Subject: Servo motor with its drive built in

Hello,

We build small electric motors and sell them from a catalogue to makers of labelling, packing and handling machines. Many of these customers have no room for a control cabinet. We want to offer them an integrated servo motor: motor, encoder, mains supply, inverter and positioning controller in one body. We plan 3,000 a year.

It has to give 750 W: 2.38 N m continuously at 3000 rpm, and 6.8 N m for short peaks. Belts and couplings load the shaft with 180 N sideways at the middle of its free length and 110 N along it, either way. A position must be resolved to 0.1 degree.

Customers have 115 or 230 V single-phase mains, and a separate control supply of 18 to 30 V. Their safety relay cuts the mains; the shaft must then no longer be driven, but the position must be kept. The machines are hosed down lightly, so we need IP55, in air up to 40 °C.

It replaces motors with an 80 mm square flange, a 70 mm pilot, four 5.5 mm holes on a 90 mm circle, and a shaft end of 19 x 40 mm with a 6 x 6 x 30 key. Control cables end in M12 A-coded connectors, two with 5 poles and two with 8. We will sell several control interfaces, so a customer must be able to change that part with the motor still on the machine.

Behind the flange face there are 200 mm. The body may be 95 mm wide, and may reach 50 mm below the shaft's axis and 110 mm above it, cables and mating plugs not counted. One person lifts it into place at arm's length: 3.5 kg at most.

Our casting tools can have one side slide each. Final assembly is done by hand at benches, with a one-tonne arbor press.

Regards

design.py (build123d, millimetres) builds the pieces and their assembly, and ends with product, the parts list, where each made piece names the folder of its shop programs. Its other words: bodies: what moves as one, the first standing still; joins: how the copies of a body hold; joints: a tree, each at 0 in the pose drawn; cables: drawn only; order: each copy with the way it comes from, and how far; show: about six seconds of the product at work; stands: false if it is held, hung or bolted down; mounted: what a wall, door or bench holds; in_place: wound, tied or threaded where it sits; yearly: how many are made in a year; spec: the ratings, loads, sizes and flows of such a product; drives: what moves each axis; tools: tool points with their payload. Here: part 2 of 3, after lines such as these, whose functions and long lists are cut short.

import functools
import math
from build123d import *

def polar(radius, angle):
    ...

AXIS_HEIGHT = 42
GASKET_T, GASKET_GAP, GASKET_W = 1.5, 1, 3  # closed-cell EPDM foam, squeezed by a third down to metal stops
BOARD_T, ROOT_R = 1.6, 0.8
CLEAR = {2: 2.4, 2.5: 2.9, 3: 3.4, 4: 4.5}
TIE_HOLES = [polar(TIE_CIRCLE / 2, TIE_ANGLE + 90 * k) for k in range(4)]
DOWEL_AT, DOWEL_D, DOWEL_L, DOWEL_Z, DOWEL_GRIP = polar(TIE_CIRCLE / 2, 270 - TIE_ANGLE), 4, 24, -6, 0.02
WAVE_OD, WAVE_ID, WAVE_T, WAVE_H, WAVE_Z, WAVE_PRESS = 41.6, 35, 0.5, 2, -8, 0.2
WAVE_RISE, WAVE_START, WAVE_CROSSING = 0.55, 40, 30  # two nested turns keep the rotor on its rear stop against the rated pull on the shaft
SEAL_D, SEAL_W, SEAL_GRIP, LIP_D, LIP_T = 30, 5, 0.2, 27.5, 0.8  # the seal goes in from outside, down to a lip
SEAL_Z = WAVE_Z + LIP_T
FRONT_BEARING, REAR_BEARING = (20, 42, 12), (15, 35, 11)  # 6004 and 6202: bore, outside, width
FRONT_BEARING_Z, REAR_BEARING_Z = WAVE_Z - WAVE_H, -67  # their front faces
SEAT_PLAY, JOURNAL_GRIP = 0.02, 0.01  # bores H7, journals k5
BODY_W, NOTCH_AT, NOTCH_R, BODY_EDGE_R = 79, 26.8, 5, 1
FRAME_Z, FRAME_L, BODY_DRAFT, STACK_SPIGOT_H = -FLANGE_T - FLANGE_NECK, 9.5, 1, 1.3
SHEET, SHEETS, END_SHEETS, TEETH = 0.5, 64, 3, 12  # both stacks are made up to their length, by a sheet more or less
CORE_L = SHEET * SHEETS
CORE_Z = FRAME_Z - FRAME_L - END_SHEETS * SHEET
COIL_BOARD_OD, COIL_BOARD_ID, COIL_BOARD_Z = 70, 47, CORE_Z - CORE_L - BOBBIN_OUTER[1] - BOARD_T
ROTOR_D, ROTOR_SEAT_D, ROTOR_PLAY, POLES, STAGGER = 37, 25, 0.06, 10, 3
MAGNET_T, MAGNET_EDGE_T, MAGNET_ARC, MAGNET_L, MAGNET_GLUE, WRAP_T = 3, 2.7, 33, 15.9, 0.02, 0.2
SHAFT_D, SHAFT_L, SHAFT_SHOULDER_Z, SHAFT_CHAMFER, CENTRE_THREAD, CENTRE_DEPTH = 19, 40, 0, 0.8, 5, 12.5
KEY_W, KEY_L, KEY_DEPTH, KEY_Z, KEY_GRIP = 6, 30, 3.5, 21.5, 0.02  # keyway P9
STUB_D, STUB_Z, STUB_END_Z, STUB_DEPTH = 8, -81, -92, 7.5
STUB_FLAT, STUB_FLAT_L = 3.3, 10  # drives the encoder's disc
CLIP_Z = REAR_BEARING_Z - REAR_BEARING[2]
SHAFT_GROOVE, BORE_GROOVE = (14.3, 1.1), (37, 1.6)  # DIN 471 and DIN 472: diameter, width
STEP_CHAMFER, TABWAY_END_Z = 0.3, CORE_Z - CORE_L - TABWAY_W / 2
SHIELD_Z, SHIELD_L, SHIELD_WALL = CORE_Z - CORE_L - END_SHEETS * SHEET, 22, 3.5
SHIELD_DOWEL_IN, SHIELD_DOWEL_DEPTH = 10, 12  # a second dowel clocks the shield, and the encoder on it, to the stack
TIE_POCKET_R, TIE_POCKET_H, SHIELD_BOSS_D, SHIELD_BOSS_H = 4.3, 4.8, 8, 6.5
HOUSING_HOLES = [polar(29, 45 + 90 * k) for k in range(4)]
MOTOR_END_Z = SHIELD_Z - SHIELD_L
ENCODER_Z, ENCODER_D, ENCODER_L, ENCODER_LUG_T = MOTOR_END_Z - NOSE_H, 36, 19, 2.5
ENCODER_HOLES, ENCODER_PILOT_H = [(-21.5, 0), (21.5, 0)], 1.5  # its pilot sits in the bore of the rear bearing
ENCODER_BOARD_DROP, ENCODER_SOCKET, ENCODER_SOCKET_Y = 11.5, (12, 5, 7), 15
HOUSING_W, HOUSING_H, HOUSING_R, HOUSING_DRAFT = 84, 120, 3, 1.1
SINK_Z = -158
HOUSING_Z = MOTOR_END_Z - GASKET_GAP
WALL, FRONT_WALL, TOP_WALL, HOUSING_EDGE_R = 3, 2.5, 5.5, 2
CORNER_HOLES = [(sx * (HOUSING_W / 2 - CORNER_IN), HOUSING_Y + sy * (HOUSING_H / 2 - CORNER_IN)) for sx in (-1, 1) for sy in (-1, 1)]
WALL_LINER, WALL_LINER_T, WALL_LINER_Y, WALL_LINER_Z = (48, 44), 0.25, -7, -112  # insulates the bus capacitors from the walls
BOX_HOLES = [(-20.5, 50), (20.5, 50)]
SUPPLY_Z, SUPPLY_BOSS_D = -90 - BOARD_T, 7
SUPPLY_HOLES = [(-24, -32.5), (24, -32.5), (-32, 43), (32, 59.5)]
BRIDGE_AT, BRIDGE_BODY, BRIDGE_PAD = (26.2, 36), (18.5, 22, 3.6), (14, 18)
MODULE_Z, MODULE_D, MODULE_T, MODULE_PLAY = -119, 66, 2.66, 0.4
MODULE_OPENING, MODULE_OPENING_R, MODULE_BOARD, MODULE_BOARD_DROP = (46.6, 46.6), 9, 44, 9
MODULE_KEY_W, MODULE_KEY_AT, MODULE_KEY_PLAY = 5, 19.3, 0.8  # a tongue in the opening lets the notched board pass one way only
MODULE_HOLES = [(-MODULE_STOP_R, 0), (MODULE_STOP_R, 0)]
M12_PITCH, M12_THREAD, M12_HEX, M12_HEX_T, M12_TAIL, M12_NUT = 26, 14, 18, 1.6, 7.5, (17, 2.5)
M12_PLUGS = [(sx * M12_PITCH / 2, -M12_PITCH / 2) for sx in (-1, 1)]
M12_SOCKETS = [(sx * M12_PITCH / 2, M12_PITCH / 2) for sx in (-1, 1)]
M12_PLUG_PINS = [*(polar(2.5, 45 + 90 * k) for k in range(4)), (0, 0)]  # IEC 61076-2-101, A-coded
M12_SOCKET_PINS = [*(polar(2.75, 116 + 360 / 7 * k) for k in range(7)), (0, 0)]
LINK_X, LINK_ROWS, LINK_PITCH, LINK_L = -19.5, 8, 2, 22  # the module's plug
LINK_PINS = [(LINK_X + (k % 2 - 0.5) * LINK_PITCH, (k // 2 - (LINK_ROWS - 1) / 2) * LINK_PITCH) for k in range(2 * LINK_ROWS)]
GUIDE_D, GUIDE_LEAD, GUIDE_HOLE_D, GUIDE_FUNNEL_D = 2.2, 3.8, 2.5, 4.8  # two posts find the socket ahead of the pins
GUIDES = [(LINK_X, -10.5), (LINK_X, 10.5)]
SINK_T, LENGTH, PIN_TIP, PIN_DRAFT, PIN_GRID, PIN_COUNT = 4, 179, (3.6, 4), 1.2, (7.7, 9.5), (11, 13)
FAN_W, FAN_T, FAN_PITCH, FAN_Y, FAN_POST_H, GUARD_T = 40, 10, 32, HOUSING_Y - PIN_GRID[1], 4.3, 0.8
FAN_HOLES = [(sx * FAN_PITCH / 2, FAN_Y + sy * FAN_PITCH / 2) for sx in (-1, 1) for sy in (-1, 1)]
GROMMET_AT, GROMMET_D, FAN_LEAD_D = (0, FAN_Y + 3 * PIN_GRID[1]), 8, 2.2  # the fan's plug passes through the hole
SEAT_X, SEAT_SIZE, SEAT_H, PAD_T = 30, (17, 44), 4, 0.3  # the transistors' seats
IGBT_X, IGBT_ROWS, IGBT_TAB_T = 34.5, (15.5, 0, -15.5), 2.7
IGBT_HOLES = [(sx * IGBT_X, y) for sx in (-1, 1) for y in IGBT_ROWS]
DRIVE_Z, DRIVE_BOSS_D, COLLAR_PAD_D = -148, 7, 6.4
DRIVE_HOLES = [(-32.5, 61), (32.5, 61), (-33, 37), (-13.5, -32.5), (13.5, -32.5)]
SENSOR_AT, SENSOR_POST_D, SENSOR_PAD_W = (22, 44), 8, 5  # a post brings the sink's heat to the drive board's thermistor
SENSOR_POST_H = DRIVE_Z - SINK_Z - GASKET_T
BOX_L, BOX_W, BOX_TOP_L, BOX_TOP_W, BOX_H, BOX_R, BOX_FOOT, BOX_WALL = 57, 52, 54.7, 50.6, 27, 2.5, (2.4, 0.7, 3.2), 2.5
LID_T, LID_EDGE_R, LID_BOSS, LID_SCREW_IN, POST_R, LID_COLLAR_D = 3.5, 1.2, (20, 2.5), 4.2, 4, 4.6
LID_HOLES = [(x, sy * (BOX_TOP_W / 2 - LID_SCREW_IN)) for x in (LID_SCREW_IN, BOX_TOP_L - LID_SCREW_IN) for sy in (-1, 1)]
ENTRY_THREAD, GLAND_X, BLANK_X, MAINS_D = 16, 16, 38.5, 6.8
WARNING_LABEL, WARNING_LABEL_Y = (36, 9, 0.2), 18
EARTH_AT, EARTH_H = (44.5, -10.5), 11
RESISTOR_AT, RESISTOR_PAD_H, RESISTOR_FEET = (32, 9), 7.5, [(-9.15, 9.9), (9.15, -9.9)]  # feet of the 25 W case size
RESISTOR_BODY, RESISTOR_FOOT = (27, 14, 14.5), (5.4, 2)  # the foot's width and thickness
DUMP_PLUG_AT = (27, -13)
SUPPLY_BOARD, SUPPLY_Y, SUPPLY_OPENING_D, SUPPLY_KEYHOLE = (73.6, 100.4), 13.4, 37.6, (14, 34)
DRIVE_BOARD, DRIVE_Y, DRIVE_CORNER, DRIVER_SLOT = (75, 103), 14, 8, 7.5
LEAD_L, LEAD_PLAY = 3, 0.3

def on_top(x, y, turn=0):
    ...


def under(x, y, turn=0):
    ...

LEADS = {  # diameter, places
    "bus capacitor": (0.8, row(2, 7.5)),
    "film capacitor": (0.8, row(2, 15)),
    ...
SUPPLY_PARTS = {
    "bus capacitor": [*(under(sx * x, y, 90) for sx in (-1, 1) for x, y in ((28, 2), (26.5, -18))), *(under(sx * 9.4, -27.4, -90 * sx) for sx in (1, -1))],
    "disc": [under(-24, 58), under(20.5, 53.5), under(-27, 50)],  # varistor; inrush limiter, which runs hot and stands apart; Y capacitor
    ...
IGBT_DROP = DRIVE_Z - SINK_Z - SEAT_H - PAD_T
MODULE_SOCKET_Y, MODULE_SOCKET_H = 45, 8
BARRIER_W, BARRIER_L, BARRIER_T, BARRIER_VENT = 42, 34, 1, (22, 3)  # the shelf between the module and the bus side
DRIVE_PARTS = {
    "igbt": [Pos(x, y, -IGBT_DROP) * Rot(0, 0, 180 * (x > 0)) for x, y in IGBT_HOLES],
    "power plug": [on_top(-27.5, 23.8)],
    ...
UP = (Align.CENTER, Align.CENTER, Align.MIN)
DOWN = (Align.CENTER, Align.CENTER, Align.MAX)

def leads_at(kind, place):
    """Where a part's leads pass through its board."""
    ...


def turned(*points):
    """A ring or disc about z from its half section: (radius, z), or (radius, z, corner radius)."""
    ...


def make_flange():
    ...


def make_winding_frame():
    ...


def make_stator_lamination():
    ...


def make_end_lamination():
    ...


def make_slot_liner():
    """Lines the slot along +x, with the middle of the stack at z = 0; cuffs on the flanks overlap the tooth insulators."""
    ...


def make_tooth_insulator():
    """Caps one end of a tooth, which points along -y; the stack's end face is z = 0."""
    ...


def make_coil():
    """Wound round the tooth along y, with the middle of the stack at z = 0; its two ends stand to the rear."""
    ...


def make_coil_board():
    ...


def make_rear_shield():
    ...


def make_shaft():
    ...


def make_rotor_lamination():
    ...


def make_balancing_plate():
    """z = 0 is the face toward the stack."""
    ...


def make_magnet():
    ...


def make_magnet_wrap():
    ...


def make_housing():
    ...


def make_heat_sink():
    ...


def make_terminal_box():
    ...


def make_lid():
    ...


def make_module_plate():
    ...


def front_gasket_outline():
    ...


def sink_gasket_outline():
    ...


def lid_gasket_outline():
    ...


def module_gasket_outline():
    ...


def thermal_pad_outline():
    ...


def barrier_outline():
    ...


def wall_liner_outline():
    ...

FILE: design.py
def cut_from_sheet(outline, thickness):
    with BuildPart() as piece:
        extrude(outline, amount=thickness, dir=(0, 0, 1))
    return piece.part


def make_front_gasket():
    return cut_from_sheet(front_gasket_outline(), GASKET_T)


def make_sink_gasket():
    return cut_from_sheet(sink_gasket_outline(), GASKET_T)


def make_lid_gasket():
    return cut_from_sheet(lid_gasket_outline(), GASKET_T)


def make_module_gasket():
    return cut_from_sheet(module_gasket_outline(), GASKET_T)


def make_thermal_pad():
    return cut_from_sheet(thermal_pad_outline(), PAD_T)


def make_barrier():
    return cut_from_sheet(barrier_outline(), BARRIER_T)


def make_wall_liner():
    return cut_from_sheet(wall_liner_outline(), WALL_LINER_T)


# ---------------------------------------------------------------- boards

def supply_board_outline():
    with BuildSketch() as outline:
        with Locations((0, SUPPLY_Y)):
            Rectangle(*SUPPLY_BOARD)
        chamfer(outline.vertices().group_by(Axis.Y)[0], DRIVE_CORNER)
        fillet(outline.vertices(), 2)
        Circle(SUPPLY_OPENING_D / 2, mode=Mode.SUBTRACT)  # for the encoder and the phase leads
        RectangleRounded(*SUPPLY_KEYHOLE, 3, align=(Align.CENTER, Align.MIN), mode=Mode.SUBTRACT)
    return outline.sketch


def drive_board_outline():
    with BuildSketch() as outline:
        with Locations((0, DRIVE_Y)):
            Rectangle(*DRIVE_BOARD)
        chamfer(outline.vertices().group_by(Axis.Y)[0], DRIVE_CORNER)
        fillet(outline.vertices(), 3)
        for x, y in IGBT_HOLES:  # a driver reaches the transistors' screws through these
            with Locations((x + math.copysign(5, x), y)):
                SlotCenterToCenter(10, DRIVER_SLOT, mode=Mode.SUBTRACT)
    return outline.sketch


def module_board_outline():
    with BuildSketch() as outline:
        RectangleRounded(MODULE_BOARD, MODULE_BOARD, MODULE_OPENING_R)
        with Locations((0, MODULE_KEY_PLAY - MODULE_KEY_AT)):
            RectangleRounded(MODULE_KEY_W + 2 * MODULE_KEY_PLAY, 10, 1.5, align=(Align.CENTER, Align.MAX), mode=Mode.SUBTRACT)
    return outline.sketch


def bare_board(outline, holes, parts):
    with BuildPart() as board:
        extrude(outline, amount=BOARD_T)
        with Locations(*holes):
            Hole(3.2 / 2)
        for kind, places in parts.items():
            with Locations(*[lead for place in places for lead in leads_at(kind, place)]):
                Hole((LEADS[kind][0] + LEAD_PLAY) / 2)
    return board.part


def make_supply_board():
    return bare_board(supply_board_outline(), SUPPLY_HOLES, SUPPLY_PARTS)


def make_drive_board():
    return bare_board(drive_board_outline(), DRIVE_HOLES, DRIVE_PARTS)


M12_PIN_D, LINK_PIN_D = 0.8, 0.5


def module_leads(centre, pins):
    """Where a connector's pins pass through the module's board, whose parts face down."""
    return [(centre[0] + x, -centre[1] - y) for x, y in pins]


LINK_LEADS = module_leads((0, 0), LINK_PINS)


def make_module_board():
    with BuildPart() as board:
        extrude(module_board_outline(), amount=BOARD_T)
        for centres, pins in ((M12_PLUGS, M12_PLUG_PINS), (M12_SOCKETS, M12_SOCKET_PINS)):
            with Locations(*[lead for centre in centres for lead in module_leads(centre, pins)]):
                Hole((M12_PIN_D + LEAD_PLAY) / 2)
        with Locations(*LINK_LEADS):
            Hole((LINK_PIN_D + LEAD_PLAY) / 2)
        with Locations(*GUIDES):
            Hole(GUIDE_D / 2)
    return board.part


# ---------------------------------------------------------------- bought parts, to their catalogue sizes

SCREW_HEADS = {  # diameter, height, key
    "ISO4762": {2: (3.8, 2, 1.5), 2.5: (4.5, 2.5, 2), 3: (5.5, 3, 2.5), 4: (7, 4, 3)},
    "ISO7380": {3: (5.7, 1.65, 2), 4: (7.6, 2.2, 2.5)},
    "ISO7045": {3: (5.6, 2.4, 3), 4: (8, 3.1, 4)},
    "ISO10642": {2.5: (5.6, 1.55, 1.5)},
}


@functools.cache
def make_screw(kind, size, length):
    d, h, key = SCREW_HEADS[kind][size]
    r, top = size / 2, 0 if kind == "ISO10642" else h
    head = {
        "ISO4762": [(r, 0), (d / 2, 0), (d / 2, h, 0.1 * size), (0, h)],
        "ISO7380": [(r, 0), (d / 2, 0), (d / 2, 0.15 * h), (0.4 * d, 0.7 * h, 0.4 * d), (0.22 * d, h), (0, h)],
        "ISO7045": [(r, 0), (d / 2, 0), (d / 2, h, 0.5 * h), (0, h)],
        "ISO10642": [(r, -h), (d / 2, 0), (0, 0)],
    }[kind]
    with BuildPart() as screw:
        add(turned((0, -length), (0.8 * r, -length), (r, -length + 0.2 * r), *head))
        with BuildSketch(Plane.XY.offset(top)):
            if kind == "ISO7045":
                Rectangle(key, 0.22 * key)
                Rectangle(0.22 * key, key)
            else:
                RegularPolygon(key / 2, 6, major_radius=False)
        extrude(amount=-0.6 * h, mode=Mode.SUBTRACT)
    return screw.part


def ball_track(bore, outside, width, play=0):
    with BuildPart() as track:
        with Locations((0, 0, width / 2)):
            Torus((bore + outside) / 4, 0.14 * (outside - bore) + play)
    return track.part


def make_inner_ring(bore, outside, width):
    r, top = bore / 2, bore / 2 + 0.16 * (outside - bore)
    with BuildPart() as ring:
        add(turned((r + 0.5, 0), (top, 0), (top, width), (r + 0.5, width), (r, width - 0.5), (r, 0.5)))
        add(ball_track(bore, outside, width, 0.05), mode=Mode.SUBTRACT)
    return ring.part


def make_outer_ring(bore, outside, width):
    """With its balls, which run in the inner ring's groove, and its seals, which stand back from the faces."""
    r, lip, ring = outside / 2, bore / 2 + 0.16 * (outside - bore) + 0.3, outside / 2 - 0.16 * (outside - bore)
    with BuildPart() as outer:
        add(turned((lip, 0.5), (ring, 0.5), (ring, 0), (r - 0.5, 0), (r, 0.5), (r, width - 0.5), (r - 0.5, width), (ring, width), (ring, width - 0.5), (lip, width - 0.5)))
        add(ball_track(bore, outside, width))
    return outer.part


def make_shaft_seal():
    r, out = FRONT_BEARING[0] / 2, (SEAL_D + SEAL_GRIP) / 2
    return turned((r + 1.2, 0), (out - 0.5, 0), (out, 0.5), (out, SEAL_W - 0.5), (out - 0.4, SEAL_W), (out - 1.3, SEAL_W), (out - 1.3, 1.4), (r + 1.6, 1.4), (r + 2, 4.4), (r + 1.1, 4.7), (r - SEAL_GRIP, 3.6), (r + 1, 1.4), (r, 0.5), (r, 0.2))


def make_wave_washer():
    """One strip in two nested turns; it crosses from the first to the second between its two ends."""
    wave = (WAVE_H - WAVE_T - WAVE_RISE) / 2 + WAVE_PRESS
    height = lambda a: wave + wave * math.cos(math.radians(3 * a)) + WAVE_RISE * min(max((a - WAVE_START - 360) / WAVE_CROSSING + 1, 0), 1)
    rim = lambda d: Edge.make_spline([(*polar(d / 2, a), height(a)) for a in range(WAVE_START, WAVE_START + 720 - WAVE_CROSSING + 1, 10)])
    with BuildPart() as washer:
        extrude(Face.make_surface_from_curves(rim(WAVE_ID), rim(WAVE_OD)), amount=WAVE_T, dir=(0, 0, 1))
    return washer.part


def make_bore_circlip():
    outer = BORE_GROOVE[0] / 2
    with BuildPart() as ring:
        with BuildSketch():
            Circle(outer)
            with Locations((0, -0.7)):
                Circle(outer - 2.7, mode=Mode.SUBTRACT)
            with PolarLocations(outer - 3, 2, start_angle=248, angular_range=44, endpoint=True):
                Circle(2.4)
                Circle(1.25, mode=Mode.SUBTRACT)
            Rectangle(6.8, 2 * outer, align=(Align.CENTER, Align.MAX), mode=Mode.SUBTRACT)
        extrude(amount=1.5)
    return ring.part


def make_shaft_circlip():
    inner = SHAFT_GROOVE[0] / 2
    with BuildPart() as ring:
        with BuildSketch():
            with Locations((0, 0.45)):
                Circle(inner + 1.75)
            with PolarLocations(inner + 1.9, 2, start_angle=248, angular_range=44, endpoint=True):
                Circle(1.7)
                Circle(0.85, mode=Mode.SUBTRACT)
            Circle(inner, mode=Mode.SUBTRACT)
            Rectangle(3.3, 2 * inner, align=(Align.CENTER, Align.MAX), mode=Mode.SUBTRACT)
        extrude(amount=1)
    return ring.part


def make_key():
    with BuildPart() as key:
        with BuildSketch():
            SlotOverall(KEY_L, KEY_W)
        extrude(amount=KEY_W)
        chamfer(key.edges().filter_by(Plane.XY), 0.3)
    return key.part


def make_dowel():
    r = DOWEL_D / 2
    return turned((0, 0), (r - 0.4, 0), (r, 0.4), (r, DOWEL_L - 0.4), (r - 0.4, DOWEL_L), (0, DOWEL_L))


def make_encoder_base():
    r = ENCODER_D / 2
    with BuildPart() as base:
        with BuildSketch():
            Circle(r)
            SlotCenterToCenter(2 * ENCODER_HOLES[1][0], 6)
            with Locations(*ENCODER_HOLES):
                Circle(CLEAR[2.5] / 2, mode=Mode.SUBTRACT)
            Circle(8, mode=Mode.SUBTRACT)
        extrude(amount=-ENCODER_LUG_T)
        add(turned((r - 2.5, -ENCODER_LUG_T), (r - 1, -ENCODER_LUG_T), (r - 1, -ENCODER_BOARD_DROP), (r - 2.5, -ENCODER_BOARD_DROP)))
        pilot = (REAR_BEARING[1] - SEAT_PLAY) / 2
        add(turned((pilot - 2, 0), (pilot, 0), (pilot, ENCODER_PILOT_H - STEP_CHAMFER), (pilot - STEP_CHAMFER, ENCODER_PILOT_H), (pilot - 2, ENCODER_PILOT_H)))
    return base.part


def make_encoder_board():
    with BuildPart() as board:
        with Locations((0, 0, -ENCODER_BOARD_DROP)):
            Cylinder(ENCODER_D / 2 - 1.1, BOARD_T, align=DOWN)
        Hole(4)
        with Locations((0, -11, -ENCODER_BOARD_DROP)):
            Box(7, 5, 1, align=UP)  # the reading head
    return board.part


def make_encoder_socket():
    with BuildPart() as socket:
        with Locations((0, ENCODER_SOCKET_Y - 2, -ENCODER_BOARD_DROP - BOARD_T)):
            Box(*ENCODER_SOCKET, align=DOWN)
    return socket.part


def make_encoder_disc():
    """Hub and code disc; z = 0 is the shaft's shoulder."""
    r, end = STUB_D / 2, STUB_END_Z - STUB_Z - 0.4
    with BuildPart() as disc:
        add(turned((r + 0.4, 0), (6.5, 0), (6.5, end + 0.2), (14.5, end + 0.2), (14.5, end - 0.6), (6.5, end - 0.6), (6.5, end - 1.2), (1.6, end - 1.2), (1.6, end), (r, end), (r, -0.4)))
        with Locations((0, STUB_FLAT + 0.05, end)):
            Box(6, 1, STUB_FLAT_L - 1, align=(Align.CENTER, Align.MIN, Align.MIN))
    return disc.part


def make_encoder_cap():
    r = ENCODER_D / 2
    with BuildPart() as cap:
        add(turned((r - 1.02, -ENCODER_LUG_T), (r, -ENCODER_LUG_T), (r, -ENCODER_L, 1), (0, -ENCODER_L), (0, 1 - ENCODER_L), (r - 1.02, 1 - ENCODER_L)))
        with Locations((0, ENCODER_SOCKET_Y - 2, -ENCODER_BOARD_DROP - BOARD_T)):
            Box(ENCODER_SOCKET[0] + 0.4, ENCODER_SOCKET[1] + 0.4, ENCODER_L, align=DOWN, mode=Mode.SUBTRACT)
    return cap.part


FAN_BORE, FAN_HUB, FAN_STRUT = 37.4, 21, 2


def make_fan_frame():
    with BuildPart() as frame:
        with BuildSketch():
            RectangleRounded(FAN_W, FAN_W, 3.4)
            Circle(FAN_BORE / 2, mode=Mode.SUBTRACT)
            with GridLocations(FAN_PITCH, FAN_PITCH, 2, 2):
                Circle(3.5 / 2, mode=Mode.SUBTRACT)
        extrude(amount=FAN_T)
        with BuildSketch():
            Circle(FAN_HUB / 2)
            with PolarLocations((FAN_HUB + FAN_BORE) / 4, 3, start_angle=90):
                Rectangle(10, 3.8)
        extrude(amount=FAN_STRUT)
    return frame.part


def make_fan_rotor():
    low, high = FAN_STRUT + 0.4, FAN_T - 0.5
    with BuildPart() as blade:
        for r, lean, chord in ((FAN_HUB / 2 - 1.2, 48, 7.4), (FAN_BORE / 2 - 1.7, 28, 11.4)):
            with BuildSketch(Plane((r, 0, (low + high) / 2), (0, *polar(1, lean)), (1, 0, 0))):
                Rectangle(chord, 0.7)
        loft()
    with BuildPart() as rotor:
        add(turned((0, low), (FAN_HUB / 2, low), (FAN_HUB / 2, high, 0.8), (0, high)))
        with PolarLocations(0, 7):
            add(blade.part)
    return rotor.part


def make_fan_guard():
    with BuildPart() as guard:
        with BuildSketch():
            for r in (19, 13, 7):
                Circle(r)
                Circle(r - 1.3, mode=Mode.SUBTRACT)
            with PolarLocations(0, 2, start_angle=45, angular_range=180):
                Rectangle(FAN_PITCH * math.sqrt(2), 1.6)
            with GridLocations(FAN_PITCH, FAN_PITCH, 2, 2):
                Circle(3.2)
                Circle(CLEAR[3] / 2, mode=Mode.SUBTRACT)
        extrude(amount=GUARD_T)
    return guard.part


def make_grommet():
    r, bore = GROMMET_D / 2, FAN_LEAD_D / 2
    return turned((bore, 1), (r + 1, 1, 0.4), (r + 1, 0), (r, 0), (r, -SINK_T), (r + 1, -SINK_T), (r + 1, -SINK_T - 1, 0.4), (bore, -SINK_T - 1))


def hexagon(across, z, height):
    with BuildPart() as nut:
        with BuildSketch(Plane.XY.offset(z)):
            RegularPolygon(across / 2, 6, major_radius=False, rotation=30)
        extrude(amount=height)
        add(turned((0, z), (0.6 * across, z), (0.6 * across, z + height - 0.06 * across), (0.49 * across, z + height), (0, z + height)), mode=Mode.INTERSECT)
    return nut.part


ENTRY_RING_T, ENTRY_RING_SQUEEZE = 0.8, 0.2  # as fitted, and what it is squeezed by


def make_entry_ring():
    low, high = -ENTRY_RING_SQUEEZE / 2, ENTRY_RING_T + ENTRY_RING_SQUEEZE / 2
    return turned((ENTRY_THREAD / 2, low), (9.5, low), (9.5, high), (ENTRY_THREAD / 2, high))


def make_gland_body():
    r = ENTRY_THREAD / 2
    with BuildPart() as body:
        add(hexagon(19, ENTRY_RING_T, 4))
        add(turned((0, -7), (r - 0.7, -7), (r, -6.3), (r, 15), (0, 15)))
        Hole(5.4)
    return body.part


def make_gland_seal():
    return turned((MAINS_D / 2, 8), (5.4, 8), (5.4, 22.2), (MAINS_D / 2, 22.2))


def make_gland_nut():
    with BuildPart() as nut:
        add(hexagon(19.5, 5.6, 11.4))
        with BuildSketch(Plane.XY.offset(5.6)):  # grip grooves in the flats
            with PolarLocations(19.5 / 2, 6):
                with GridLocations(1, 1.5, 1, 5):
                    Rectangle(0.6, 0.6, mode=Mode.ADD)
        extrude(amount=11.4, mode=Mode.SUBTRACT)
        add(turned((0, 6), (9.3, 6), (9.3, 23, 2.2), (0, 23)))
        add(turned((0, 5), (8.02, 5), (8.02, 15.2), (5.4, 17), (5.4, 24), (0, 24)), mode=Mode.SUBTRACT)
    return nut.part


def make_blank():
    r = ENTRY_THREAD / 2
    with BuildPart() as blank:
        with BuildSketch(Plane.XZ):
            with BuildLine():
                Polyline((0, 3), (0, 0), (5.5, 0), (5.5, -6), (r - 0.7, -6), (r, -5.3), (r, ENTRY_RING_T), (10.8, ENTRY_RING_T), (10.8, 1.6))
                RadiusArc((10.8, 1.6), (0, 3), -43)
            make_face()
        revolve(axis=Axis.Z)
        with Locations((0, 0, 1.6)):
            Box(12, 1.3, 3, align=UP, mode=Mode.SUBTRACT)  # the coin slot
    return blank.part


def m12_shell(outside, inside, height):
    """Front-mounted panel connector; z = 0 is the panel's face."""
    r = M12_THREAD / 2
    with BuildPart() as shell:
        add(hexagon(M12_HEX, 0, M12_HEX_T))
        add(turned((0, -M12_TAIL), (r - 0.5, -M12_TAIL), (r, 0.5 - M12_TAIL), (r, 0.5), (outside / 2, 0.5), (outside / 2, height - 0.4), (outside / 2 - 0.4, height), (0, height)))
        add(turned((r, 0), (r + 1.35, 0), (r + 1.35, 0.8), (r, 0.8)), mode=Mode.SUBTRACT)  # O-ring groove
        Hole(4.98)
        with Locations((0, 0, M12_HEX_T)):
            Cylinder(inside / 2, height, align=UP, mode=Mode.SUBTRACT)
    return shell.part


def make_m12_plug_shell():
    return m12_shell(12, 10, 9.5)


def make_m12_socket_shell():
    return m12_shell(13.8, 12, 8)


def make_m12_plug_insert():
    with BuildPart() as insert:
        add(turned((0, -MODULE_BOARD_DROP), (5, -MODULE_BOARD_DROP), (5, M12_HEX_T), (0, M12_HEX_T)))
        with Locations(*[(x, y, -MODULE_BOARD_DROP - LEAD_L) for x, y in M12_PLUG_PINS]):
            Cylinder(M12_PIN_D / 2, MODULE_BOARD_DROP + LEAD_L + 8, align=UP)
    return insert.part


def make_m12_socket_insert():
    with BuildPart() as insert:
        add(turned((0, -MODULE_BOARD_DROP), (5, -MODULE_BOARD_DROP), (5, M12_HEX_T), (4.2, M12_HEX_T), (4.2, 9.6, 0.4), (0, 9.6)))
        with Locations(*[(x, y, 9.6) for x, y in M12_SOCKET_PINS]):
            Hole(0.55, 7)
        with Locations(*[(x, y, -MODULE_BOARD_DROP) for x, y in M12_SOCKET_PINS]):
            Cylinder(M12_PIN_D / 2, LEAD_L, align=DOWN)
    return insert.part


def make_m12_nut():
    with BuildPart() as nut:
        add(hexagon(M12_NUT[0], 0, M12_NUT[1]))
        Hole(M12_THREAD / 2)
    return nut.part


def make_m12_o_ring():
    with BuildPart() as ring:
        Torus(M12_THREAD / 2 + 0.5, 0.5)
    return ring.part


def make_module_plug():
    """Stacking header with two guide posts; z = 0 is the face of its board."""
    r, tip = GUIDE_D / 2, LINK_L + GUIDE_LEAD
    post = turned((0, -BOARD_T), (r - 0.05, -BOARD_T), (r - 0.05, 0), (r, 0), (r, tip - 1.5), (0.3, tip), (0, tip))
    with BuildPart() as plug:
        with Locations((LINK_X, 0, 0), (LINK_X, 0, LINK_L - 7.5)):
            Box(2 * LINK_PITCH, 2 * GUIDES[1][1] + 2 * LINK_PITCH, 2, align=UP)
        with Locations(*[(x, y, -LEAD_L) for x, y in LINK_LEADS]):
            Cylinder(LINK_PIN_D / 2, LINK_L + LEAD_L, align=UP)
        with Locations(*GUIDES):
            add(post)
    return plug.part


def with_leads(kind, body):
    """A part that stands on z = 0, with its leads through the board."""
    d, places = LEADS[kind]
    with BuildPart() as part:
        add(body)
        with Locations(*[(x, y, 1) for x, y in places]):
            Cylinder(d / 2, LEAD_L + 1, align=DOWN)
    return part.part


def block(length, width, height, edge=0.5):
    with BuildPart() as body:
        Box(length, width, height, align=UP)
        fillet(body.edges().filter_by(Axis.Z), edge)
    return body.part


def make_bus_capacitor():
    return with_leads("bus capacitor", turned((0, 0), (9, 0, 0.8), (9, 3), (8.4, 4), (9, 5), (9, 40, 1), (0, 40)))


def make_film_capacitor():
    return with_leads("film capacitor", block(18, 6, 11.5))


def make_snubber():
    return with_leads("snubber", block(13, 6, 12))


def make_disc(d):
    with BuildPart() as disc:
        with Locations(Location((0, 0, d / 2 + 1), (90, 0, 0))):
            Cylinder(d / 2, 4.6)
        fillet(disc.edges().filter_by(GeomType.CIRCLE), 2)
        with Locations(*LEADS["disc"][1]):
            Cylinder(1, 5, align=UP)
    return with_leads("disc", disc.part)


def make_choke_core():
    with BuildPart() as core:
        Box(20, 14, 2, align=UP)
        with Locations((0, 0, 2)):
            Box(20, 5, 16, align=UP)
        with Locations((0, 0, 3.5)):
            Box(14, 5, 13, align=UP, mode=Mode.SUBTRACT)
        with Locations((0, 0, 10)):
            Box(14, 5, 5)
    return with_leads("choke", core.part)


def make_choke_winding():
    with BuildPart() as winding:
        with BuildSketch(*[Plane.YZ.offset(x) for x in (-6.8, -2, 2.8)]):
            with Locations((0, 10)):
                RectangleRounded(15, 12.6, 3)
                Rectangle(5, 5, mode=Mode.SUBTRACT)
        extrude(amount=4)
    return winding.part


def make_bridge():
    with BuildPart() as bridge:
        add(block(*BRIDGE_BODY))
        with Locations(*[(x - 0.5, y, 1.3) for x, y in LEADS["bridge"][1]]):
            Box(5, 1.1, 0.6, align=(Align.MIN, Align.CENTER, Align.CENTER))
    return with_leads("bridge", bridge.part)


def make_bridge_pad():
    return block(*BRIDGE_PAD, GASKET_T)


def make_warning_label():
    return block(*WARNING_LABEL)


TERMINAL_H, TERMINAL_ENTRY_Y = 16, -2


def make_terminals():
    with BuildPart() as strip:
        with BuildSketch(Plane.YZ):
            Polygon((-7, 0), (7, 0), (7, 9), (1, TERMINAL_H), (-7, TERMINAL_H), align=None)
        extrude(amount=15.8, both=True)
        for x, _ in LEADS["terminals"][1]:
            with Locations((x, TERMINAL_ENTRY_Y, TERMINAL_H)):
                Hole(1.6, 7)
            with Locations(Location((x, 4, 12.5), (-40, 0, 0))):  # a blade from the open box opens the spring here
                Box(3, 2.4, 9, mode=Mode.SUBTRACT)
    return with_leads("terminals", strip.part)


POWER_PLUG_H = 16


def plug_body(kind, height=POWER_PLUG_H):
    """A wire housing with its latch; the wires enter at the top."""
    poles = LEADS[kind][1]
    with BuildPart() as plug:
        Box(2 * poles[-1][0] + 5.3, 6, height, align=UP)
        with BuildSketch(Plane.YZ):
            Polygon((3, 1), (4.6, 1), (4.6, 7), (5.4, height - 3), (4.6, height - 3), (3.8, 8), (3, 8), align=None)
        extrude(amount=4.5, both=True)
        with Locations(*[(x, y, height) for x, y in poles]):
            Box(3.2, 3.6, 5, align=DOWN, mode=Mode.SUBTRACT)
    return plug.part


def make_power_plug():
    return with_leads("power plug", plug_body("power plug"))


def make_link_plug():
    return with_leads("link plug", plug_body("link plug"))


def make_resistor_plug():
    return plug_body("power plug")


SIGNAL_PLUG_H = 8


def make_encoder_plug():
    with BuildPart() as plug:
        Box(18, 4.5, 6, align=UP)
        Box(17, 3, SIGNAL_PLUG_H, align=UP)
    return with_leads("encoder plug", plug.part)


def make_fan_plug():
    return with_leads("fan plug", block(6, 7.5, 4.8, 0.3))


def make_module_socket():
    """Angled socket with funnels at its contacts and at the holes for the guide posts; the module comes down along -y."""
    rise, mouth = MODULE_Z - DRIVE_Z - BOARD_T, MODULE_SOCKET_H / 2
    with BuildPart() as socket:
        Box(2 * GUIDES[1][1] + GUIDE_FUNNEL_D + 1.2, MODULE_SOCKET_H, rise + LINK_X + GUIDE_FUNNEL_D / 2 + 0.6, align=UP)
        with Locations(*[Location((y, mouth, rise + x), (-90, 0, 0)) for x, y in LINK_PINS]):
            CounterSinkHole(LINK_PIN_D / 2 + 0.1, 0.85, depth=6, counter_sink_angle=60)
        with Locations(*[Location((y, mouth, rise + x), (-90, 0, 0)) for x, y in GUIDES]):
            CounterSinkHole(GUIDE_HOLE_D / 2, GUIDE_FUNNEL_D / 2, counter_sink_angle=70)
    return with_leads("module socket", socket.part)


def make_sensor_pad():
    return block(SENSOR_PAD_W, SENSOR_PAD_W, GASKET_T)


def make_igbt():
    """TO-220FP; z = 0 is the face that lies on the heat sink, and the leads are bent up into the board."""
    d, leads = LEADS["igbt"]
    with BuildPart() as igbt:
        with BuildSketch(Plane.XZ):
            Polygon((-3.1, 0), (12.8, 0), (12.8, 4.7), (3.6, 4.7), (3.6, IGBT_TAB_T), (-3.1, IGBT_TAB_T), align=None)
        extrude(amount=5.1, both=True)
        Hole(1.6)
        for x, y in leads:
            with Locations((12.8, y, 2.6)):
                Box(x - 12.8 + 0.5, d + 0.1, 0.5, align=(Align.MIN, Align.CENTER, Align.MIN))
            with Locations((x, y, 2.8)):
                Cylinder(d / 2, IGBT_DROP + LEAD_L - 2.8, align=UP)
    return igbt.part


RESISTOR_CORE_D, RESISTOR_CORE_L, FUSE_D, FUSE_L = 8, 28, 5.6, 20
RESISTOR_CORE = Location((0, 0, RESISTOR_BODY[2] / 2), (0, 90, 0))


def make_resistor():
    with BuildPart() as resistor:
        Box(*RESISTOR_BODY, align=UP)
        with GridLocations(1, 3, 1, 4):
            with Locations((0, 0, RESISTOR_BODY[2])):
                Box(RESISTOR_BODY[0], 1, 1.5, align=DOWN, mode=Mode.SUBTRACT)
        with BuildSketch():
            for x, y in RESISTOR_FEET:
                with Locations((x, y / 2)):
                    SlotCenterToCenter(abs(y), RESISTOR_FOOT[0], rotation=90)
                with Locations((x, y)):
                    Circle(CLEAR[2.5] / 2, mode=Mode.SUBTRACT)
        extrude(amount=RESISTOR_FOOT[1])
        with Locations(RESISTOR_CORE):
            Cylinder(RESISTOR_CORE_D / 2, RESISTOR_BODY[0], mode=Mode.SUBTRACT)
    return resistor.part


def make_resistor_element():
    """Potted, with an insulated lead out of each end."""
    with BuildPart() as element:
        with Locations(RESISTOR_CORE):
            Cylinder(RESISTOR_CORE_D / 2, RESISTOR_CORE_L)
    return element.part


def make_resistor_fuse():
    return turned((0, -FUSE_L / 2), (FUSE_D / 2, -FUSE_L / 2, 1), (FUSE_D / 2, FUSE_L / 2, 1), (0, FUSE_L / 2))


def make_ring_terminal():
    with BuildPart() as terminal:
        with BuildSketch():
            Circle(4.25)
            Rectangle(8, 3.4, align=(Align.MIN, Align.CENTER))
            Circle(2.15, mode=Mode.SUBTRACT)
        extrude(amount=0.8)
        with BuildSketch(Plane.YZ.offset(7)):
            with Locations((0, 2)):
                Circle(2.05)
                Circle(1.2, mode=Mode.SUBTRACT)
        extrude(amount=6)
    return terminal.part


TOOTHED = {3: (3.2, 6, 0.4), 4: (4.3, 8, 0.5)}  # DIN 6797 A: bore, outside, thickness


def make_toothed_washer(size):
    bore, outside, thickness = TOOTHED[size]
    with BuildPart() as washer:
        with BuildSketch():
            Circle(outside / 2)
            Circle(bore / 2, mode=Mode.SUBTRACT)
            with PolarLocations(outside / 2, 8):
                Rectangle(0.45 * size, 0.3 * size, mode=Mode.SUBTRACT)
        extrude(amount=thickness)
    return washer.part


# ---------------------------------------------------------------- places

MOTOR = Location(Plane((0, 0, AXIS_HEIGHT), (0, 1, 0), (1, 0, 0)))
BACK = Rot(0, 180, 0)  # turned to face the rear
BOX = Pos(MOTOR_END_Z, 0, AXIS_HEIGHT + BODY_W / 2)
LID = BOX * Pos(0, 0, BOX_H + GASKET_GAP)
MODULE = Pos(MODULE_Z, 0, HOUSING_H)
MODULE_BOARD_PLACE = MODULE * Pos(0, 0, -MODULE_BOARD_DROP) * Rot(180, 0, 0)


def at(z, x=0, y=0, turn=0):
    return MOTOR * Pos(x, y, z) * Rot(0, 0, turn)

SUPPLY, DRIVE, FAN = at(SUPPLY_Z), at(DRIVE_Z), at(SINK_Z - SINK_T - FAN_POST_H, 0, FAN_Y) * BACK
GROMMET = at(SINK_Z, *GROMMET_AT)
TOOTH_TURNS = [360 / TEETH * k for k in range(TEETH)]
MAGNET_TURNS = [(r, 360 / POLES * k + (r - 0.5) * STAGGER) for r in (0, 1) for k in range(POLES)]  # row from the rear, angle
WALL_LINERS = [  # on both side walls and the floor, leaning with their draft
    at(SINK_Z + GASKET_GAP, 0, y, turn) * Pos(HOUSING_W / 2 - WALL, 0) * Rot(0, -HOUSING_DRAFT, 0) * Pos(0, 0, WALL_LINER_Z - SINK_Z - GASKET_GAP) * Rot(0, -90, 0)
    for turn, y in ((0, WALL_LINER_Y), (180, WALL_LINER_Y), (270, 0))]
EARTH_LUG = BOX * Pos(*EARTH_AT, EARTH_H + TOOTHED[4][2]) * Rot(0, 0, 180)
RESISTOR = BOX * Pos(*RESISTOR_AT, RESISTOR_PAD_H)
RESISTOR_FUSE = RESISTOR * Pos(-3.5, -(RESISTOR_BODY[1] + FUSE_D) / 2, 1.5) * RESISTOR_CORE
DUMP_PLUG = BOX * Pos(DUMP_PLUG_AT[0] + POWER_PLUG_H / 2, DUMP_PLUG_AT[1], BOX_WALL + 3) * Location(Plane((0, 0, 0), (0, -1, 0), (-1, 0, 0)))

if __name__ == "__main__":
    stator_sheet, end_sheet, rotor_sheet = make_stator_lamination(), make_end_lamination(), make_rotor_lamination()
    liner, bobbin, coil, magnet, plate, pad = make_slot_liner(), make_tooth_insulator(), make_coil(), make_magnet(), make_balancing_plate(), make_thermal_pad()
    capacitor, igbt, link_plug, entry_ring = make_bus_capacitor(), make_igbt(), make_link_plug(), make_entry_ring()
    dowel, wall_liner, m3_washer, m4_washer = make_dowel(), make_wall_liner(), make_toothed_washer(3), make_toothed_washer(4)
    plug_shell, plug_insert, socket_shell, socket_insert = make_m12_plug_shell(), make_m12_plug_insert(), make_m12_socket_shell(), make_m12_socket_insert()
    m12_nut, m12_ring = make_m12_nut(), make_m12_o_ring()
    assembly = Compound(children=[
        at(0) * make_flange(),  # Flange-1
        at(SEAL_Z + SEAL_W) * BACK * make_shaft_seal(),  # Shaft seal-1
        at(FRONT_BEARING_Z - WAVE_PRESS) * make_wave_washer(),  # Wave washer-1
        *[at(z, *DOWEL_AT) * dowel for z in (DOWEL_Z - DOWEL_L, SHIELD_Z - SHIELD_DOWEL_IN)],  # Dowel
        at(FRAME_Z) * make_winding_frame(),  # Winding frame-1
        *[at(CORE_Z - SHEET * (k + 1)) * stator_sheet for k in range(SHEETS)],  # Stator lamination
        *[at(z) * end_sheet for z in [CORE_Z + SHEET * k for k in range(END_SHEETS)] + [CORE_Z - CORE_L - SHEET * (k + 1) for k in range(END_SHEETS)]],  # End lamination
        *[at(CORE_Z - CORE_L / 2, turn=a + 180 / TEETH) * liner for a in TOOTH_TURNS],  # Slot liner
        *[place * bobbin for place in [at(CORE_Z, turn=a) for a in TOOTH_TURNS] + [at(CORE_Z - CORE_L, turn=a) * BACK for a in TOOTH_TURNS]],  # Tooth insulator
        *[at(CORE_Z - CORE_L / 2, turn=a) * coil for a in TOOTH_TURNS],  # Coil
        at(COIL_BOARD_Z) * make_coil_board(),  # Coil board-1
        at(SHIELD_Z) * make_rear_shield(),  # Rear shield-1
        *[at(MOTOR_END_Z + TIE_POCKET_H - TOOTHED[4][2], x, y) * BACK * make_screw("ISO4762", 4, 70) for x, y in TIE_HOLES],  # Tie bolt
        at(0) * make_shaft(),  # Shaft-1
        Pos(KEY_Z, 0, AXIS_HEIGHT + SHAFT_D / 2 - KEY_DEPTH) * make_key(),  # Key-1
        *[place * plate for place in (at(CORE_Z - CORE_L) * BACK, at(CORE_Z))],  # Balancing plate
        *[(at(CORE_Z - CORE_L + SHEET * (k + 1)) * BACK if k < SHEETS / 2 else at(CORE_Z - CORE_L + SHEET * k)) * rotor_sheet for k in range(SHEETS)],  # Rotor lamination
        *[at(CORE_Z - CORE_L + r * (CORE_L - MAGNET_L), turn=a) * magnet for r, a in MAGNET_TURNS],  # Magnet
        at(CORE_Z - CORE_L) * make_magnet_wrap(),  # Magnet wrap-1
        at(FRONT_BEARING_Z - FRONT_BEARING[2]) * make_inner_ring(*FRONT_BEARING),  # Front bearing inner ring-1
        at(FRONT_BEARING_Z - FRONT_BEARING[2]) * make_outer_ring(*FRONT_BEARING),  # Front bearing outer ring-1
        at(CLIP_Z) * make_inner_ring(*REAR_BEARING),  # Rear bearing inner ring-1
        at(CLIP_Z) * make_outer_ring(*REAR_BEARING),  # Rear bearing outer ring-1
        at(CLIP_Z - 0.05) * BACK * make_bore_circlip(),  # Bore circlip-1
        at(CLIP_Z - 0.05) * BACK * make_shaft_circlip(),  # Shaft circlip-1
        at(ENCODER_Z) * make_encoder_base(),  # Encoder base-1
        at(ENCODER_Z) * make_encoder_board(),  # Encoder board-1
        at(ENCODER_Z) * make_encoder_socket(),  # Encoder socket-1
        at(STUB_Z) * make_encoder_disc(),  # Encoder disc-1
        at(ENCODER_Z) * make_encoder_cap(),  # Encoder cap-1
        *[at(ENCODER_Z - ENCODER_LUG_T, x, y) * BACK * make_screw("ISO4762", 2.5, 8) for x, y in ENCODER_HOLES],  # Encoder screw
        at(STUB_END_Z - 1.6) * BACK * make_screw("ISO4762", 3, 8),  # Disc screw-1
        at(HOUSING_Z) * make_front_gasket(),  # Front gasket-1
        at(HOUSING_Z) * make_housing(),  # Housing-1
        *[place * wall_liner for place in WALL_LINERS],  # Wall liner
        *[at(HOUSING_Z - FRONT_WALL, x, y) * BACK * make_screw("ISO7380", 4, 12) for x, y in HOUSING_HOLES],  # Housing screw
        BOX * make_terminal_box(),  # Terminal box-1
        *[at(HOUSING_Z - FRONT_WALL, x, y) * BACK * m3_washer for x, y in BOX_HOLES],  # Box washer
        *[at(HOUSING_Z - FRONT_WALL - TOOTHED[3][2], x, y) * BACK * make_screw("ISO7045", 3, 10) for x, y in BOX_HOLES],  # Box screw
        SUPPLY * make_supply_board(),  # Supply board-1
        *[SUPPLY * place * capacitor for place in SUPPLY_PARTS["bus capacitor"]],  # Bus capacitor
        SUPPLY * SUPPLY_PARTS["disc"][0] * make_disc(16),  # Varistor-1
        SUPPLY * SUPPLY_PARTS["disc"][1] * make_disc(21),  # Inrush limiter-1
        SUPPLY * SUPPLY_PARTS["disc"][2] * make_disc(16),  # Y capacitor-1
        SUPPLY * SUPPLY_PARTS["choke"][0] * make_choke_core(),  # Choke core-1
        SUPPLY * SUPPLY_PARTS["choke"][0] * make_choke_winding(),  # Choke winding-1
        SUPPLY * SUPPLY_PARTS["bridge"][0] * make_bridge(),  # Rectifier-1
        SUPPLY * SUPPLY_PARTS["bridge"][0] * Pos(0, 0, BRIDGE_BODY[2]) * make_bridge_pad(),  # Rectifier pad-1
        SUPPLY * SUPPLY_PARTS["terminals"][0] * make_terminals(),  # Spring terminals-1
        *[place * link_plug for place in (SUPPLY * SUPPLY_PARTS["link plug"][0], DRIVE * DRIVE_PARTS["link plug"][0])],  # Link plug
        *[place * make_screw("ISO7045", 3, 6) for place in [SUPPLY * under(x, y) for x, y in SUPPLY_HOLES] + [DRIVE * on_top(x, y) for x, y in DRIVE_HOLES]],  # Board screw
        DRIVE * make_drive_board(),  # Drive board-1
        *[DRIVE * place * igbt for place in DRIVE_PARTS["igbt"]],  # IGBT
        DRIVE * DRIVE_PARTS["snubber"][0] * make_snubber(),  # Snubber-1
        DRIVE * DRIVE_PARTS["film capacitor"][0] * make_film_capacitor(),  # Film capacitor-1
        DRIVE * DRIVE_PARTS["power plug"][0] * make_power_plug(),  # Power plug-1
        DRIVE * DRIVE_PARTS["encoder plug"][0] * make_encoder_plug(),  # Encoder plug-1
        DRIVE * DRIVE_PARTS["fan plug"][0] * make_fan_plug(),  # Fan plug-1
        DRIVE * DRIVE_PARTS["module socket"][0] * make_module_socket(),  # Module socket-1
        DRIVE * on_top(0, MODULE_SOCKET_Y - MODULE_SOCKET_H / 2) * Pos(0, 0, 0.5) * Rot(90, 0, 0) * make_barrier(),  # Barrier-1
        *[at(SINK_Z + SEAT_H, sx * SEAT_X, turn=180 * (sx < 0)) * pad for sx in (-1, 1)],  # Thermal pad
        at(SINK_Z + SENSOR_POST_H, *SENSOR_AT) * make_sensor_pad(),  # Sensor pad-1
        *[DRIVE * place * Pos(0, 0, IGBT_TAB_T) * make_screw("ISO7045", 3, 8) for place in DRIVE_PARTS["igbt"]],  # IGBT screw
        at(SINK_Z) * make_sink_gasket(),  # Sink gasket-1
        at(SINK_Z) * make_heat_sink(),  # Heat sink-1
        *[at(SINK_Z - SINK_T, x, y) * BACK * make_screw("ISO7380", 4, 12) for x, y in CORNER_HOLES],  # Sink screw
        GROMMET * make_grommet(),  # Grommet-1
        FAN * make_fan_frame(),  # Fan frame-1
        FAN * make_fan_rotor(),  # Fan rotor-1
        FAN * Pos(0, 0, FAN_T) * make_fan_guard(),  # Fan guard-1
        *[FAN * Pos(x, y - FAN_Y, FAN_T + GUARD_T) * make_screw("ISO7380", 3, 16) for x, y in FAN_HOLES],  # Fan screw
        RESISTOR * make_resistor(),  # Resistor case-1
        RESISTOR * make_resistor_element(),  # Braking resistor-1
        *[RESISTOR * Pos(x, y, RESISTOR_FOOT[1]) * make_screw("ISO4762", 2.5, 6) for x, y in RESISTOR_FEET],  # Resistor screw
        RESISTOR_FUSE * make_resistor_fuse(),  # Resistor fuse-1
        DUMP_PLUG * make_resistor_plug(),  # Resistor plug-1
        *[place * m4_washer for place in [BOX * Pos(*EARTH_AT, EARTH_H)] + [at(MOTOR_END_Z + TIE_POCKET_H, x, y) * BACK for x, y in TIE_HOLES]],  # Toothed washer
        EARTH_LUG * make_ring_terminal(),  # Earth lug-1
        EARTH_LUG * Pos(0, 0, 0.8) * make_screw("ISO7045", 4, 8),  # Earth screw-1
        LID * Pos(0, 0, -GASKET_T) * make_lid_gasket(),  # Lid gasket-1
        LID * make_lid(),  # Lid-1
        LID * Pos(BOX_TOP_L / 2, WARNING_LABEL_Y, LID_T) * make_warning_label(),  # Warning label-1
        *[LID * Pos(x, y, LID_T - 0.05) * make_screw("ISO10642", 2.5, 10) for x, y in LID_HOLES],  # Lid screw
        *[LID * Pos(x, 0, LID_T) * entry_ring for x in (GLAND_X, BLANK_X)],  # Entry ring
        LID * Pos(GLAND_X, 0, LID_T) * make_gland_body(),  # Gland body-1
        LID * Pos(GLAND_X, 0, LID_T) * make_gland_seal(),  # Gland seal-1
        LID * Pos(GLAND_X, 0, LID_T) * make_gland_nut(),  # Gland cap-1
        LID * Pos(BLANK_X, 0, LID_T) * make_blank(),  # Blanking plug-1
        MODULE * Pos(0, 0, -MODULE_T - GASKET_GAP) * make_module_gasket(),  # Module gasket-1
        MODULE * Pos(0, 0, -MODULE_T) * make_module_plate(),  # Module plate-1
        *[MODULE * Pos(x, y, -0.05) * make_screw("ISO10642", 2.5, 8) for x, y in MODULE_HOLES],  # Module screw
        *[MODULE * Pos(x, y) * plug_shell for x, y in M12_PLUGS],  # M12 plug shell
        *[MODULE * Pos(x, y) * plug_insert for x, y in M12_PLUGS],  # M12 plug insert
        *[MODULE * Pos(x, y) * socket_shell for x, y in M12_SOCKETS],  # M12 socket shell
        *[MODULE * Pos(x, y) * socket_insert for x, y in M12_SOCKETS],  # M12 socket insert
        *[MODULE * Pos(x, y, 0.4) * m12_ring for x, y in M12_PLUGS + M12_SOCKETS],  # Connector O-ring
        *[MODULE * Pos(x, y, -MODULE_T) * Rot(180, 0, 0) * m12_nut for x, y in M12_PLUGS + M12_SOCKETS],  # Connector nut
        MODULE_BOARD_PLACE * make_module_board(),  # Module board-1
        MODULE_BOARD_PLACE * Pos(0, 0, BOARD_T) * make_module_plug(),  # Module plug-1
    ])


# ---------------------------------------------------------------- product

def copies(name, first, last):
    return [f"{name}-{k}" for k in range(first, last + 1)]


def chain(names, join):
    return [[a, b, join] for a, b in zip(names, names[1:])]


def put(names, way=None, travel=30):
    return {"put": names if isinstance(names, list) else [names], **({"from": way, "travel": travel} if way else {})}


def made(folder, material, finish):
    return {"folder": folder, "material": material, "finish": finish}


def bought(name, material, finish, grams, **more):
    return {"bought": name, "material": material, "finish": finish, "grams": grams, **more}


def thread(male, d, pitch, start, end):
    return {"male": male, "d": d, "pitch": pitch, "from": [0, 0, start], "to": [0, 0, end]}


def point(place, x, y, z, way):
    """A point of a cable and its direction there, both given in a piece's coordinates."""
    spot = (place * Pos(x, y, z)).position
    ahead = ((place * Pos(x + way[0], y + way[1], z + way[2])).position - spot).normalized()
    return ["frame", [round(v, 2) for v in spot], [round(v, 3) for v in ahead]]


def cable(d, colour, *points):
    return {"d": d, "finish": colour, "through": list(points)}


def slack(loop, aside=0):
    return [point(MOTOR, x + aside, y, z, way) for x, y, z, way in loop]


# The leads to the drive board lie in loops, so that the heat sink draws back 60 before they are unplugged
PHASE_LOOP = [(-4, 26, -118, (-0.3, -0.4, -1)), (-9, 11, -133, (-0.1, -1, 0)), (-10, 0, -121, (0, 0, 1)), (-13, 10, -109, (-0.4, 1, 0))]
LINK_LOOP = [(21, 18, -128, (-0.5, -0.1, -1)), (13, 10, -139, (-0.3, -1, 0)), (11, 3, -125, (0, -0.1, 1)), (5, -3, -108, (-0.7, -1, 0))]
FAN_LOOP = [(-4, 46, -152.5, (-0.6, 1, 0)), (-10, 63, -153, (-0.1, 1, 0)), (-11, 68.5, -148.5, (0, 0, 1))]
ENCODER_LOOP = [(3, 7, -126, (0.1, 0, -1)), (5, 11, -136, (0.1, 1, -1)), (6, 21, -140, (0, 1, 0)), (5, 31, -136, (-0.2, 1, 1)), (2, 35, -126, (-0.5, 0, 1)), (-14, 35, -116, (-1, 0.1, 0))]
FRONT, REAR, ABOVE, BELOW = [1, 0, 0], [-1, 0, 0], [0, 0, 1], [0, 0, -1]
OUT, IN = (0, 0, 1), (0, 0, -1)
POLES_X, PLUG_X, LINK_POLES_X = ([x for x, _ in LEADS[kind][1]] for kind in ("terminals", "power plug", "link plug"))
TERMINALS, LINK_PLUG = (SUPPLY * SUPPLY_PARTS[kind][0] for kind in ("terminals", "link plug"))
PHASE_PLUG, BUS_PLUG = (DRIVE * DRIVE_PARTS[kind][0] for kind in ("power plug", "link plug"))
GLAND, CORE = LID * Pos(GLAND_X, 0, LID_T), RESISTOR * RESISTOR_CORE
PLUG_FLOOR = POWER_PLUG_H - 5
ENCODER_PLUG, SLEEVE_END, SLEEVE_WAY = DRIVE * DRIVE_PARTS["encoder plug"][0], (-5, -3, 19), (0.5, 0.4, -1)
ENCODER_NAME = "optical encoder kit 36 mm, bore 8, 2000 lines with index and commutation tracks, with dust cap, 5 V"
FAN_NAME, GLAND_NAME = "brushless fan motor with frame and impeller, 40 x 40 x 10, 24 V 1.2 W, potted, IP55", "black nylon cable gland M16 x 1.5 with ribbed cap, cable 5 to 8 mm, IP68"
PLUG_NAME, SOCKET_NAME = "M12 A panel plug, 5 pins, front mount, for boards, 60 V 4 A", "M12 A panel socket, 8 pins, front mount, for boards, 30 V 2 A"
CHOKE_NAME, RESISTOR_NAME = "common-mode choke on a nanocrystalline core, 3 x 1 mH, 250 V 16 A", "wire-wound pulse resistor in aluminium case, 68 ohm 25 W, 550 V, with insulated leads"
STATOR_SHEETS, ROTOR_SHEETS = copies("Stator lamination", 1, SHEETS), copies("Rotor lamination", 1, SHEETS)
FRONT_SHEETS, REAR_SHEETS = copies("End lamination", 1, END_SHEETS), copies("End lamination", END_SHEETS + 1, 2 * END_SHEETS)
SUPPLY_REAR = [*copies("Bus capacitor", 1, 6), "Varistor-1", "Inrush limiter-1", "Y capacitor-1", "Link plug-1"]
DRIVE_FRONT = ["Power plug-1", "Link plug-2", "Film capacitor-1", "Snubber-1", "Encoder plug-1", "Fan plug-1", "Module socket-1"]

product = {
    "name": "Integrated AC servo motor, 750 W",
    "yearly": 3000,
    "pieces": {
        "Flange": made("flange", "aluminium A380", "aluminium") | {"inside": "black paint"},
        "Winding frame": made("winding_frame", "aluminium A380", "black paint"),
        "Stator lamination": made("stator_lamination", "electrical steel M400-50A", "blackened steel"),
        "End lamination": made("end_lamination", "electrical steel M400-50A", "blackened steel"),
        "Tooth insulator": made("tooth_insulator", "PBT-GF30 V0", "grey plastic"),
        "Coil board": made("coil_board", "FR4", "green"),
        "Rear shield": made("rear_shield", "aluminium A380", "black paint"),
        "Shaft": made("shaft", "steel C45", "bright steel"),
        "Rotor lamination": made("rotor_lamination", "electrical steel M400-50A", "steel"),
        "Balancing plate": made("balancing_plate", "brass C360", "brass"),
        "Housing": made("housing", "aluminium A380", "black paint"),
        "Heat sink": made("heat_sink", "aluminium A380", "black paint"),
        "Terminal box": made("terminal_box", "aluminium A380", "black paint"),
        "Lid": made("lid", "aluminium A380", "black paint"),
        "Module plate": made("module_plate", "aluminium 5052-H32", "black paint"),
        "Front gasket": made("front_gasket", "foam", "black rubber"),  # all four are closed-cell EPDM, self-adhesive on one side
        "Sink gasket": made("sink_gasket", "foam", "black rubber"),
        "Lid gasket": made("lid_gasket", "foam", "black rubber"),
        "Module gasket": made("module_gasket", "foam", "black rubber"),
        "Thermal pad": made("thermal_pad", "silicone", "#c9a24a rubber"),
        "Barrier": made("barrier", "PC V0", "#b5d98a plastic"),
        "Wall liner": made("wall_liner", "PC V0", "black plastic"),
        "Supply board": made("supply_board", "FR4", "green"),
        "Drive board": made("drive_board", "FR4", "green"),
        "Module board": made("module_board", "FR4", "green"),
        "Coil": bought("enamelled copper wire 0.5 mm, class F, 105 turns on the tooth, varnished", "copper", "copper", 18.3),
        "Slot liner": bought("aramid insulating paper 0.25 mm, class H, from the roll, cut and creased as it is inserted", "aramid paper", "#e6dcc0 plastic", 0.3),
        "Magnet": bought("arc magnet NdFeB N42SH, R21.5 x R18.5 x 33 deg x 16, nickel plated", "neodymium", "nickel", 4),
        "Magnet wrap": bought("glass banding tape 0.2 mm with epoxy, wound and cured", "glass fibre", "#d8cfa8 plastic", 1.6),
        "Front bearing inner ring": {"bought": "BEARING 6004"},
        "Front bearing outer ring": {"bought": "BEARING 6004"},
        "Rear bearing inner ring": {"bought": "BEARING 6202"},
        "Rear bearing outer ring": {"bought": "BEARING 6202"},
        "Shaft seal": bought("rotary shaft seal 20 x 30 x 5, type AS, nbr", "rubber", "black rubber", 5),
        "Wave washer": bought("wave spring washer for bearing 6004, 41.6 x 35, two nested turns of 0.5, free height 3.7, 195 N at 2", "spring steel", "bright steel", 3, flexible=True),
        "Bore circlip": bought("bore circlip DIN 472 35 x 1.5, groove 37 x 1.6", "spring steel", "blackened spring steel", 3.3, flexible=True),
        "Shaft circlip": bought("shaft circlip DIN 471 15 x 1, groove 14.3 x 1.1", "spring steel", "blackened spring steel", 0.7, flexible=True),
        "Key": bought("parallel key DIN6885 A 6 x 6 x 30, steel C45", "steel C45", "bright steel", 8.1),
        "Dowel": {"bought": "ISO2338 4x24"},
        "Encoder base": bought(ENCODER_NAME, "aluminium", "aluminium", 11),
        "Encoder board": bought(ENCODER_NAME, "FR4", "green plastic", 4),
        "Encoder socket": bought(ENCODER_NAME, "pa66", "#c8703a plastic", 0.6),
        "Encoder disc": bought(ENCODER_NAME, "aluminium", "aluminium", 4),
        "Encoder cap": bought(ENCODER_NAME, "PC", "grey plastic", 2.4),
        "Bus capacitor": bought("electrolytic capacitor 560 uF 200 V, 18 x 40, 105 C, high ripple", "aluminium", "#6b5540 plastic", 14),
        "Film capacitor": bought("film capacitor 220 nF 630 V, pitch 15", "PP", "#b08030 plastic", 1.8),
        "Snubber": bought("film capacitor 100 nF 630 V, pitch 10", "PP", "#5fc4c8 plastic", 1.2),
        "Varistor": bought("varistor 14 mm, 275 V", "ceramic", "#5fc4c8 plastic", 3),
        "Inrush limiter": bought("NTC inrush limiter 20 mm, 2 ohm, 18 A", "ceramic", "black plastic", 5),
        "Y capacitor": bought("ceramic disc capacitor 10 nF, class Y2, 300 V AC", "ceramic", "#5fc4c8 plastic", 2),
        "Choke core": bought(CHOKE_NAME, "nanocrystalline iron in a plastic case", "#a9c4d8 plastic", 8),
        "Choke winding": bought(CHOKE_NAME, "copper", "copper", 9),
        "Rectifier": bought("bridge rectifier GBU15J, 600 V 15 A", "epoxy", "black plastic", 4),
        "Rectifier pad": bought("thermal gap pad 14 x 18 x 1.5, soft, self-adhesive", "silicone", "grey rubber", 0.6),
        "Sensor pad": bought("thermal gap pad 5 x 5 x 1.5, soft, self-adhesive", "silicone", "grey rubber", 0.1),
        "Spring terminals": bought("spring terminal block for boards, 6 poles, pitch 5, 400 V 16 A", "pa66", "#e4e6e8 plastic", 7),
        "Power plug": bought("latching header and plug, 3 poles, pitch 5.08, 600 V 16 A", "pa66", "white plastic", 2.5),
        "Link plug": bought("latching header and plug, 4 poles, pitch 5.08, 600 V 16 A", "pa66", "white plastic", 3.3),
        "Resistor plug": bought("latching wire-to-wire connector, 3 poles, pitch 5.08, 600 V 16 A", "pa66", "white plastic", 2.5),
        "Encoder plug": bought("keyed header and plug, 8 poles, pitch 2, 2 A", "pa66", "light grey plastic", 0.8),
        "Fan plug": bought("keyed angled header and plug, 2 poles, pitch 2, 2 A", "pa66", "white plastic", 0.3),
        "Module socket": bought("angled blind-mate socket 2 x 8 with two guide holes, pitch 2, 2 A", "pa66", "grey plastic", 2.5),
        "Module plug": bought("stacking pin header 2 x 8 with two guide posts, pitch 2, 22 long, 2 A", "brass", "gold", 2.8),
        "IGBT": bought("IGBT with diode, 650 V 20 A, TO-220FP", "epoxy", "black plastic", 2),
        "Resistor case": bought(RESISTOR_NAME, "aluminium", "gold", 11),
        "Braking resistor": bought(RESISTOR_NAME, "ceramic", "black plastic", 4),
        "Resistor fuse": bought("ceramic fuse with axial leads, 5 x 20, T1A, 400 V DC, in a shrink sleeve", "ceramic", "black plastic", 1.3),
        "Earth lug": bought("crimp ring terminal M4, bare, 0.5-1.5 mm2", "copper, tinned", "tin", 0.7),
        "Toothed washer": bought("toothed lock washer DIN 6797 A 4.3", "spring steel", "zinc steel", 0.1),
        "Box washer": bought("toothed lock washer DIN 6797 A 3.2", "spring steel", "zinc steel", 0.05),
        "Fan frame": bought(FAN_NAME, "pbt, glass-filled", "black plastic", 9.9),
        "Fan rotor": bought(FAN_NAME, "pbt, glass-filled, on a steel ring magnet", "dark grey plastic", 6.8),
        "Fan guard": bought("finger guard for a 40 mm fan, stainless", "stainless steel", "stainless steel", 2.7),
        "Grommet": bought("sealing grommet, EPDM, for an 8 mm hole and a cable of 2 to 3 mm, 4 mm panel, IP67", "rubber", "black rubber", 0.4, flexible=True),
        "Gland body": bought(GLAND_NAME, "pa6", "black plastic", 3.3, threads=[thread(True, ENTRY_THREAD, 1.5, ENTRY_RING_T, -7)]),
        "Gland seal": bought(GLAND_NAME, "rubber", "black rubber", 1),
        "Gland cap": bought(GLAND_NAME, "pa6", "#2a2226 plastic", 2.1),
